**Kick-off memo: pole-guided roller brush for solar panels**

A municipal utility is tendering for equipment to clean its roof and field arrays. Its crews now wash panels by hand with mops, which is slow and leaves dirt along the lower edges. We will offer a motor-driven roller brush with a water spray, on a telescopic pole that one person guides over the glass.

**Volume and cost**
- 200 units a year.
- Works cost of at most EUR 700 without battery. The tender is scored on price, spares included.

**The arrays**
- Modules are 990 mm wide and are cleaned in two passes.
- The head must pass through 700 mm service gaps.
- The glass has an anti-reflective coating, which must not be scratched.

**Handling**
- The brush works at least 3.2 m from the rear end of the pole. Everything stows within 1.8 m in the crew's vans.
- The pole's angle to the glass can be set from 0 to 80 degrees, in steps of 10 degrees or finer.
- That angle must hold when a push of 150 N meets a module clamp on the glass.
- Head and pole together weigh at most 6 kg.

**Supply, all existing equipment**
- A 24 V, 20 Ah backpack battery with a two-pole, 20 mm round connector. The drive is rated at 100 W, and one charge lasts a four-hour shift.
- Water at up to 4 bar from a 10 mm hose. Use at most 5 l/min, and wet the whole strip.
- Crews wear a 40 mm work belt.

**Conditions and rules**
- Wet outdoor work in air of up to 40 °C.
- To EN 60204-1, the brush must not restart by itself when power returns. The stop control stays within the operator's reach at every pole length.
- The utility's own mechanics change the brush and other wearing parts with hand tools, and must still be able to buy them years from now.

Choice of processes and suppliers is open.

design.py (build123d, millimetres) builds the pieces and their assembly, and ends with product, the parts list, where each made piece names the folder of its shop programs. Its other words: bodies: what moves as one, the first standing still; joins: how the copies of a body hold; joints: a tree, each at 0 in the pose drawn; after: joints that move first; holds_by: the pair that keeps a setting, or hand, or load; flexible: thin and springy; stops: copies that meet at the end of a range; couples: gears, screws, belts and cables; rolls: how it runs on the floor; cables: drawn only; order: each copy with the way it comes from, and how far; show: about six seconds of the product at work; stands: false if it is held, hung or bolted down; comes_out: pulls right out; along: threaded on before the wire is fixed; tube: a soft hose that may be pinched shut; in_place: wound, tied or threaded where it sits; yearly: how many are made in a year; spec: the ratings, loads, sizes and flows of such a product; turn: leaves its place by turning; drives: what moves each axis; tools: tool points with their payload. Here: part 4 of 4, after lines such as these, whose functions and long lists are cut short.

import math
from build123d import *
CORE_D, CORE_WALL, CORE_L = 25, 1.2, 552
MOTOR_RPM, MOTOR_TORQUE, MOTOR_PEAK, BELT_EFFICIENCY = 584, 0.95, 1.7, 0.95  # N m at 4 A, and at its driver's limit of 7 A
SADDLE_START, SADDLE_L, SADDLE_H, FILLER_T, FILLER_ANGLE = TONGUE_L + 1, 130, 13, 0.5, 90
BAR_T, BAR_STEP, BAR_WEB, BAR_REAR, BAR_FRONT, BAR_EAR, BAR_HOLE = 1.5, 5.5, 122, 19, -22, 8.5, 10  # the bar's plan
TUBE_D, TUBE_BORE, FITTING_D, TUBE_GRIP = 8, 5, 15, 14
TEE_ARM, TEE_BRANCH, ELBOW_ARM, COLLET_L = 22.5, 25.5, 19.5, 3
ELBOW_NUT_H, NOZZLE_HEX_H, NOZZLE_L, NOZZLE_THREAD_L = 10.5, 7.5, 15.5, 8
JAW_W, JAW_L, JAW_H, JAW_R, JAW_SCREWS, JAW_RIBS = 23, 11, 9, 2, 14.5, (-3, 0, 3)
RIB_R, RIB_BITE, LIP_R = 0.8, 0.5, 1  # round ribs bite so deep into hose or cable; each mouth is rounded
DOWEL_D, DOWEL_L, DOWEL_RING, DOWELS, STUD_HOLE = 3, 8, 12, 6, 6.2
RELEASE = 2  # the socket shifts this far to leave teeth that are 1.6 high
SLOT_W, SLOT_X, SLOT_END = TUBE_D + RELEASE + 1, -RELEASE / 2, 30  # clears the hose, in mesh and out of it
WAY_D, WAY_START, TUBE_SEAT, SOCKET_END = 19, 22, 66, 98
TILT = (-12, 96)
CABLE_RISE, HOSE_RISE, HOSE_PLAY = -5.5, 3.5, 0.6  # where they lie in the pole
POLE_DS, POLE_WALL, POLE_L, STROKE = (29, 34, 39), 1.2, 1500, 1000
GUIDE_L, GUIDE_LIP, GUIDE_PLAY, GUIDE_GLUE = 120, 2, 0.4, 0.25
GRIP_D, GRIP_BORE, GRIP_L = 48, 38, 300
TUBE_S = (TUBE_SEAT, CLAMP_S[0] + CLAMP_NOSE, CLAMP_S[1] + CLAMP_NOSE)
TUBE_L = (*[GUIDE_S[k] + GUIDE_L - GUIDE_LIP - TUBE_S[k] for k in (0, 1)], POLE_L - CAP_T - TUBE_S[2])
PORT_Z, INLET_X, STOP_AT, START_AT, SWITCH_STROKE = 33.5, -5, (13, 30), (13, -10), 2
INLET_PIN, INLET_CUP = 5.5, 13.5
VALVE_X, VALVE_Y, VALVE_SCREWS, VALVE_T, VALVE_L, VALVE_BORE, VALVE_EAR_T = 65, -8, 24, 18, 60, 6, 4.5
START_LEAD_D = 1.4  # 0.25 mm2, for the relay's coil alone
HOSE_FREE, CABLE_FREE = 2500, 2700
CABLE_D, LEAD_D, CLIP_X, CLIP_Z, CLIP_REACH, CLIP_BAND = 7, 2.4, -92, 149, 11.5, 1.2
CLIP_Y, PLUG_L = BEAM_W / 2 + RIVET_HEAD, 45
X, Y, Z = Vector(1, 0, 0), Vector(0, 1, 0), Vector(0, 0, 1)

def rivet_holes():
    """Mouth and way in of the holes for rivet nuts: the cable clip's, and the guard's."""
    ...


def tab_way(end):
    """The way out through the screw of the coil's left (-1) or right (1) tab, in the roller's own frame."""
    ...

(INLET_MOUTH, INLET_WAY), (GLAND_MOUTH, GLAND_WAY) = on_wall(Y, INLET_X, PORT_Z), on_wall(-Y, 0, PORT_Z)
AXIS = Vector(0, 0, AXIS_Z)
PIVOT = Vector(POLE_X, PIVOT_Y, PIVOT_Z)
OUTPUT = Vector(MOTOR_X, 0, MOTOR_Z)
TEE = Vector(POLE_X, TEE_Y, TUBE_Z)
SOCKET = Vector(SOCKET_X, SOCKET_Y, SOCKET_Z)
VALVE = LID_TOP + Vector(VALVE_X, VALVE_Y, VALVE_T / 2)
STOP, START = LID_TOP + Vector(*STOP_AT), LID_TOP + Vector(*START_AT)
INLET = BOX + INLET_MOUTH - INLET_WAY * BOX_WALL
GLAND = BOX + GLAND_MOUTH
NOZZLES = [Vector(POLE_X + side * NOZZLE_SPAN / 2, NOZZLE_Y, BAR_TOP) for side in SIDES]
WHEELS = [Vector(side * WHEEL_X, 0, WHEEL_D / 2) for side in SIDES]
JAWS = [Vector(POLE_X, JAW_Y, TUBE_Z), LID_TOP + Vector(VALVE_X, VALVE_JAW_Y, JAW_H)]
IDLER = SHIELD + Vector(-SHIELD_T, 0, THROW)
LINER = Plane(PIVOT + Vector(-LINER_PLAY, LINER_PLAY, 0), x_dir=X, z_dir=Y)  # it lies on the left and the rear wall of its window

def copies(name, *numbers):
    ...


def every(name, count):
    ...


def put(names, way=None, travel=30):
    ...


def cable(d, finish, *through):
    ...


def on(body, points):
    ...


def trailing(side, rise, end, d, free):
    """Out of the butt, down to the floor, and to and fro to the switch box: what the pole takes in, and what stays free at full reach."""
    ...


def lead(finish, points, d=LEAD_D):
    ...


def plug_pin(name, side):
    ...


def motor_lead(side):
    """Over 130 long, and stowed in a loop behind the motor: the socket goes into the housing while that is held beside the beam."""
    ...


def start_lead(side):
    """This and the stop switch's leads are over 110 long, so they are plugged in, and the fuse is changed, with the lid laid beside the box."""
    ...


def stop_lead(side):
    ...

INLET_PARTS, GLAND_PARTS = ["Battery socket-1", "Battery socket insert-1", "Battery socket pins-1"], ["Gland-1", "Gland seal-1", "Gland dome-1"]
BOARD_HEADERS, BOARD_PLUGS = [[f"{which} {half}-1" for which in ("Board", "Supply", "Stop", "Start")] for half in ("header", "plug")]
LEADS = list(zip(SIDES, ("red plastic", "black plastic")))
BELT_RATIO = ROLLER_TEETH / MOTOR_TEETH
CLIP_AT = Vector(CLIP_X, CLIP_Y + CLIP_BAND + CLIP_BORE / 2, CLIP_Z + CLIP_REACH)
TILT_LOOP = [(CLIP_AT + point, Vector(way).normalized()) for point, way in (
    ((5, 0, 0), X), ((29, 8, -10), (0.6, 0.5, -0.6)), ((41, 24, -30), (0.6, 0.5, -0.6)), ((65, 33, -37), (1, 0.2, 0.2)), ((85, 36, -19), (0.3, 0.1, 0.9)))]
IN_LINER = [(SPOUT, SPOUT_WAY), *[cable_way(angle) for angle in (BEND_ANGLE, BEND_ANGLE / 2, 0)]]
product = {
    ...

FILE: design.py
    "joints": [
        {"name": "brush", "type": "hinge", "on": "head", "moves": "roller", "at": AXIS, "axis": X},
        {"name": "motor", "type": "hinge", "on": "head", "moves": "motor output", "at": OUTPUT, "axis": X},
        {"name": "idler", "type": "hinge", "on": "head", "moves": "idler", "at": IDLER, "axis": X},
        *[{"name": name, "type": "hinge", "on": "head", "moves": name, "at": p, "axis": X} for name, p in zip(("left wheel", "right wheel"), WHEELS)],
        {"name": "tilt", "type": "turn-slide", "on": "head", "moves": "front pole", "at": PIVOT, "axis": X, "range": {"slide": [0, RELEASE], "turn": TILT},
         "after": {"tilt knob": 360 * RELEASE, "tilt.slide": RELEASE}, "holds_by": ["Rosette-1", "Pole socket-1"]},
        {"name": "tilt knob", "type": "screw", "on": "front pole", "moves": "knob", "at": PIVOT, "axis": -X, "pitch": 1, "range": [0, 2700], "comes_out": True},
        # Each lever is eased before its tube slides, and the round tube can then also turn
        # Tight, it pulls with 2.7 kN: the slit closes by 1.3 of its 3, collar and tube stand at 130 MPa, and wet, the collar holds over 10 N m and 700 N
        {"name": "front slide", "type": "slide", "on": "front pole", "moves": "middle pole", "at": PIVOT + Y * TUBE_S[1], "axis": Y, "range": [0, STROKE],
         "holds_by": ["Middle clamp-1", "Front tube-1"]},
        {"name": "rear slide", "type": "slide", "on": "middle pole", "moves": "rear pole", "at": PIVOT + Y * TUBE_S[2], "axis": Y, "range": [0, STROKE],
         "holds_by": ["Rear clamp-1", "Middle tube-1"]},
        {"name": "switch", "type": "slide", "on": "head", "moves": "button", "at": STOP, "axis": -Z, "range": [0, SWITCH_STROKE],
         "holds_by": ["Stop switch-1", "Stop button-1"]},
        {"name": "start", "type": "slide", "on": "head", "moves": "start button", "at": START, "axis": -Z, "range": [0, SWITCH_STROKE],
         "holds_by": ["Start switch-1", "Start button-1"]},
        {"name": "valve", "type": "hinge", "on": "head", "moves": "valve handle", "at": VALVE, "axis": -Z, "range": [0, 90], "holds_by": ["Valve-1", "Valve handle-1"]},
    ],
    "stops": [
        {"joint": "front slide", "at": 0, "between": ["Middle clamp-1", "Pole socket-1"]},
        {"joint": "front slide", "at": STROKE, "between": ["Middle clamp-1", "Front guide-1"]},
        {"joint": "rear slide", "at": 0, "between": ["Rear clamp-1", "Middle clamp-1"]},
        {"joint": "rear slide", "at": STROKE, "between": ["Rear clamp-1", "Middle guide-1"]},
    ],
    "couples": [{"follows": "motor", "drive": "brush", "between": ["Motor pulley-1", "Roller pulley-1"], "belt": "Belt-1"},
                {"follows": "idler", "drive": "brush", "between": ["Idler-1", "Roller pulley-1"], "belt": "Belt-1"}],
    "drives": [{"joint": "brush", "by": ["Gear motor-1", "Motor shaft-1"], "rated": round(MOTOR_TORQUE * BELT_RATIO * BELT_EFFICIENCY, 2),
                "peak": round(MOTOR_PEAK * BELT_RATIO * BELT_EFFICIENCY, 2), "speed": 6 * MOTOR_RPM / BELT_RATIO, "brake": False}],
    "tools": [{"on": "Core-1", "at": [0, 0, 0], "payload_kg": 0}],
    "rolls": {"along": -Y, "wheels": [["left wheel", "Tyre-1"], ["right wheel", "Tyre-2"]]},
    # Supply: one rail, 24 V (25.6 V lithium iron phosphate pack of 20 Ah with its own protection and low-voltage cut-off, or a mains adapter), 4 A rated, 7 A peak.
    #   The pack rides in the operator's backpack, and its lead ends at the GX20 socket (10 A) of the switch box.
    # Battery socket -> two leads -> J1 (XT30, 15 A) -> 10 A fuse in a holder -> J2 (wide VH, 10 A) -> two leads -> latching stop switch (15 A), which cuts all power.
    # Start button -> two thin leads -> J4 (XH, 3 A) -> coil of the relay (16 A), which then holds itself. It drops out with the supply, so the brush never starts by itself.
    # Motor: relay -> J3 (VH, 10 A) -> 2 x 1.5 mm2 cable through the pole -> M12 plug (12 A) -> socket on the motor's two leads -> the driver in the motor's end cap,
    #   which ramps it up, limits its current, and cuts out on a stall or at 65 C until it is switched off. There is no brake or encoder, and nothing is programmed.
    # Water: 10 mm inlet -> ball valve -> 8 x 5 hose through the pole -> tee -> two nozzles; 4 bar at the inlet leave about 2.5 there, for 3.3 l/min.
    # The hose is held by jaws at both ends; the cable by the gland, the liner and the clip. Both slide through the butt as the pole is drawn out.
    "cables": [
        cable(CABLE_D, "black rubber",
              ("head", SOCKET + X * PLUG_L, X), ("head", CLIP_AT - X * 5, X), *on("head", TILT_LOOP),
              *[("front pole", LINER.from_local_coords(point), -way.rotate(Axis.X, -90)) for point, way in IN_LINER],
              ("front pole", PIVOT + Vector(0, SOCKET_END, CABLE_RISE), Y),
              *trailing(1, CABLE_RISE, GLAND + GLAND_WAY * 21, CABLE_D, CABLE_FREE), ("head", GLAND - GLAND_WAY * 8, Y)),
        cable(TUBE_D, "#18181b plastic",
              ("head", TEE + Y * (TEE_BRANCH - TUBE_GRIP), Y), ("head", JAWS[0] + Y * (JAW_L / 2 - LIP_R), Y),
              ("front pole", LINER.from_local_coords((0, -HOSE_RISE, SLOT_END)), Y), ("front pole", PIVOT + Vector(0, SOCKET_END, HOSE_RISE), Y),
              *trailing(-1, HOSE_RISE, JAWS[1] - Y * (JAW_L / 2), TUBE_D, HOSE_FREE), ("head", VALVE - Y * (VALVE_L / 2 - TUBE_GRIP), Y)),
        *[lead(finish, route(side)) for side, finish in LEADS for route in (motor_lead, stop_lead)],
        *[lead(finish, start_lead(side), START_LEAD_D) for side, finish in LEADS],
        *[lead(finish, [(start, way), (plug_pin(name, side), -Z)]) for side, finish in LEADS
          for name, start, way in (("battery", INLET + X * (side * INLET_PIN) - INLET_WAY * INLET_CUP, -Y),
                                   ("motor", GLAND + X * (side * 1.5) - GLAND_WAY * 8, Y))],
    ],
    "order": [
        put(["Beam-1"]), *[put([f"Rivet nut-{n}"], -way, 15) for n, (_, way) in enumerate(rivet_holes(), start=1)],
        put(["Motor saddle-1"], -X, SADDLE_START + SADDLE_L + 5), put(every("Saddle screw", 4), -Z),
        put(every("Crush sleeve", 2), Z), put(["Nozzle bar-1"], Z),
        # The dowels are pressed in flush with the cheek, and the rosette slides on them
        {"group": "bracket", "steps": [put(["Tilt bracket-1"]), put(every("Rosette dowel", DOWELS), -X, 15), {"put": ["Rosette-1"], "path": [X * 5, Z * 40]}]},
        put(["@bracket"], Z), put(copies("Bracket washer", 1, 2), Z), put(every("Bracket bolt", 2), Z, 50),
        put(copies("Bracket washer", 3, 4), -Z), put(every("Bracket nut", 2), -Z),
        put(["Guard spacer-1"], -Z), put(["Splash guard-1"], -Z), put(every("Black washer", 5), -Z), put(["Short black screw-2", *every("Black screw", 4)], -Z),
        *[{"group": name, "steps": [
            put([f"Tyre-{n}"]), put([f"Wheel outer ring-{n}", f"Wheel inner ring-{n}"], X * -side, 15), put([f"Axle screw-{n}"], X * -side),
            put([f"Wheel spacer-{n}"], X * side), put([f"Wheel leg-{n}"], X * side), put([f"Axle nut-{n}"], X * side)]}
          for n, side, name in ((1, -1, "left leg"), (2, 1, "right leg"))],
        {"group": "drive", "steps": [
            put(["Drive plate-1"]), put(["Bearing outer ring-1", "Bearing inner ring-1"], -X), put(["Drive shaft-1"], X, 45),
            put(["@left leg"], -X, 45), put(copies("Leg washer", 1, 2), -X), put(copies("Leg screw", 1, 2), -X), put(["Bearing spacer-1"], -X)]},
        put(["Gear motor-1", "Motor end cap-1", "Motor shaft-1"], Z, 40),
        put(["@drive"], -X, 60), put(every("End washer", 2), -Y), put(every("End screw", 2), -Y),
        {"group": "cap", "steps": [put(["Bearing cap-1"]), put(["Cap outer ring-1", "Cap inner ring-1"], -X, 10)]},
        put(["@cap"], -X), put(every("Motor screw", 4), -X),
        # With the motor fixed for good, its bed is injected from below until it shows along both sides of the saddle
        {"put": ["Gap filler-1"], "in_place": "poured"},
        {"group": "idler", "steps": [put(["Eccentric-1"]), put(["Idler-1", "Idler inner ring-1"], X, 20)]},
        put(["Idler shim-1"], -X), put(["Idler washer-1"], -X), put(["@idler"], -X), put(["Idler screw-1"], -X, 35),
        put(["Motor pulley-1"], -X), put(["Set screw-1"], Z, 10), put(["Set screw-2"], -Y, 10),
        # The belt is laid round the loose roller pulley, and both slide on with the idler swung back; it is then swung forward and its screw is tightened
        {"group": "belt", "steps": [put(["Roller pulley-1"]), {"put": ["Belt-1"], "in_place": "wound"}]},
        put(["@belt"], -X), put(["Set screw-3"], -Z, 10), put(["Set screw-4"], Y, 10),
        {"group": "roller", "steps": [
            put(["Core-1"]), put(["Brush channel-1", "Bristles-1"], X, CORE_L + 10), put(["Hub-1"], -X), put(["Hub-2"], X),
            put(["Coil screw-1"], tab_way(-1), 60), put(["Coil screw-2"], tab_way(1), 60), put(["Idle shaft-1"], X), put(["Cross screw-2"], Z)]},
        put(["@roller"], X, 40), put(["Cross screw-1"], -Z, 22),
        put(["Idle plate-1"], X, 50), put(every("Finishing washer", 2), -Y), put(every("Sunk end screw", 2), -Y),
        put(["Bearing outer ring-2", "Bearing inner ring-2"], X), put(["Shaft washer-1"], X), put(["Shaft screw-1"], X),
        put(["@right leg"], X), put(copies("Leg washer", 3, 4), X), put(copies("Leg screw", 3, 4), X),
        # The socket is soldered to the motor's leads and potted on the bench; it goes into the housing from inside, and leaves it again with the motor
        {"group": "housing", "steps": [put(["Motor housing-1"]), {"put": ["Motor socket-1"], "path": [X * -16, Z * -25]}, put(["Motor socket nut-1"], X, 15)]},
        # The housing comes down behind the motor's end, and its bosses slide under the motor
        {"put": ["@housing"], "path": [X * 21, Z * 70]}, put(["Short black screw-1"], -Y), put(["Housing screw-1"], Y),
        put(["Side cover-1"], -X, 80), put(["Cover screw-1"], -X, 45), put(["Housing screw-2"], Y),
        {"group": "spray", "steps": [
            put(["Tee-1", *every("Tee ring", 3), *every("Tee collar", 3)]),
            *[step for n, side in ((1, -1), (2, 1))
              for step in (put([f"Branch tube-{n}"], X * side), put([f"Elbow-{n}", f"Elbow ring-{n}", f"Elbow collar-{n}", f"Elbow nut-{n}"], X * side))]]},
        put(["@spray"], -Y), put(every("Nozzle", 2), -Z, 12), put(["Tee screw-1"], Z), put(["Hose jaw-1"], Z),
        {"group": "middle", "steps": [put(["Middle tube-1"]), put(["Middle guide-1"], Y, GUIDE_L + 5)]},
        {"group": "front", "steps": [put(["Front tube-1"]), put(["Front guide-1"], Y, GUIDE_L + 5)]},
        # Cable and hose are threaded from the front; the liner is shut round them under the socket's window, and drawn up into it
        {"group": "liner", "steps": [put(["Left liner-1"]), put(["Right liner-1"], X), put(["Closing screw-1"], X)]},
        {"group": "pole", "steps": [
            put(["Rear tube-1"]), put(["@middle"], -Y, TUBE_L[1]), put(["Rear clamp-1"], -Y, 100), put(["@front"], -Y, TUBE_L[0]), put(["Middle clamp-1"], -Y, 100),
            put(every("Lock screw", 2), Z), put(every("Pinch washer", 4), X), put(every("Pinch screw", 2), X),
            *[put([f"Clamp lever-{n}", f"Lever stud-{n}"], X) for n in (1, 2)],
            put(["Grip-1"], Y, GRIP_L + 20), put(["Butt cap-1"], Y), put(["Cap screw-1"], Z),
            put(["Pole socket-1"], -Y, 40), put(["Socket screw-1"], -X), put(["Socket screw-2"], X), put(["@liner"], -Z, 35), put(["Liner screw-1"], X, 40)]},
        {"put": ["@pole"], "path": [X * (RELEASE - 0.1), Y * 50]},
        put(["Pivot bush-1"], X), put(["Pivot screw-1"], X), put(["Knob washer-1"], -X), put(["Tilt knob-1", "Knob stud-1"], -X),
        put(["Hose jaw-2"], Z), put(copies("Jaw screw", 1, 2), Z, 40),
        put(["Motor plug-1"], X, 12), put(["Cable clip-1"], Y), put(["Black screw-5"], Y),
        {"group": "board", "steps": [put(["Controller board-1"]), put(BOARD_HEADERS, Z)]},
        {"group": "lid", "steps": [
            put(["Lid-1"]),
            *[step for which in ("Stop", "Start") for step in (put([f"{which} switch-1", f"{which} button-1"], Z), put([f"{which} switch nut-1"], -Z))],
            put(["Valve-1", "Valve handle-1"], Z), put(every("Valve screw", 2), Z), put(every("Valve nut", 2), -Z),
            put(["Hose clip-1"], Z), put(["Short black screw-3"], Z), put(["Hose clip nut-1"], -Z),
            put(["Hose jaw-3"], Z), put(["Hose jaw-4"], Z), put(copies("Jaw screw", 3, 4), Z), put(every("Jaw nut", 2), -Z)]},
        # The plugs of the two switches hang on the lid's leads, and go in while the lid lies beside the box
        {"group": "box", "steps": [
            put(["Switch box-1"]), put(every("Insert", 8), Z, 50), put(copies("Insert", 9, 10, 11, 12), -Z),
            put(["Belt keeper-1"], -Z), put(every("Keeper screw", 4), -Z),
            put(["@board"], Z, 50), put(every("Board screw", 4), Z, 50), put(INLET_PARTS, -INLET_WAY, 16), put(["Battery socket nut-1"], INLET_WAY),
            put(GLAND_PARTS, GLAND_WAY), put(["Gland nut-1"], -GLAND_WAY, 8), put(BOARD_PLUGS, Z, 40),
            put(["Lid gasket-1"], Z), put(every("Lid spacer", 4), Z), put(["@lid"], Z), put(every("Lid screw", 4), Z)]},
        put(["@box"], Z),
    ],
    "show": [
        {"move": {"tilt knob": 360 * RELEASE}, "seconds": 0.4},
        {"move": {"tilt.slide": RELEASE}, "seconds": 0.1},
        {"move": {"tilt.turn": 24}, "seconds": 0.7},
        {"move": {"tilt.slide": 0}, "seconds": 0.1},
        {"move": {"tilt knob": 0}, "seconds": 0.3},
        {"move": {"front slide": 500, "rear slide": 500}, "seconds": 0.9},
        {"move": {"start": SWITCH_STROKE}, "seconds": 0.1},
        {"move": {"start": 0}, "seconds": 0.1},
        {"move": {"brush": 2160, "roll": 400}, "seconds": 1.8, "steady": True},
        {"move": {"brush": 4320, "roll": 0}, "seconds": 1.8, "steady": True},
        {"move": {"switch": SWITCH_STROKE, "valve": 90}, "seconds": 0.3},
    ],
    "stands": False,
    "spec": {
        "grams": 5100,
        "volts": 24, "watts": 100,
        "size": [625, None, None],
        "flows": [
            {"of": "water", "bar": 4, "in": VALVE + Y * (VALVE_L / 2 - 2), "out": VALVE - Y * (VALVE_L / 2 - 2), "open": {"valve": 0}, "shut": {"valve": 90}, "bore": 5},
            *[{"of": "water", "bar": 4, "in": TEE + Y * (TEE_ARM - 2), "out": p - Z * (BAR_T + NOZZLE_L - 3.5), "bore": 1.2} for p in NOZZLES],
        ],
        # The roller at a stall; the tilt lock when a full push of 150 N meets an obstacle on the glass, 0.19 m under its axis
        "loads": [{"joint": "brush", "newton_metres": 2.4}, {"joint": "tilt.turn", "newton_metres": 30}],
    },
}
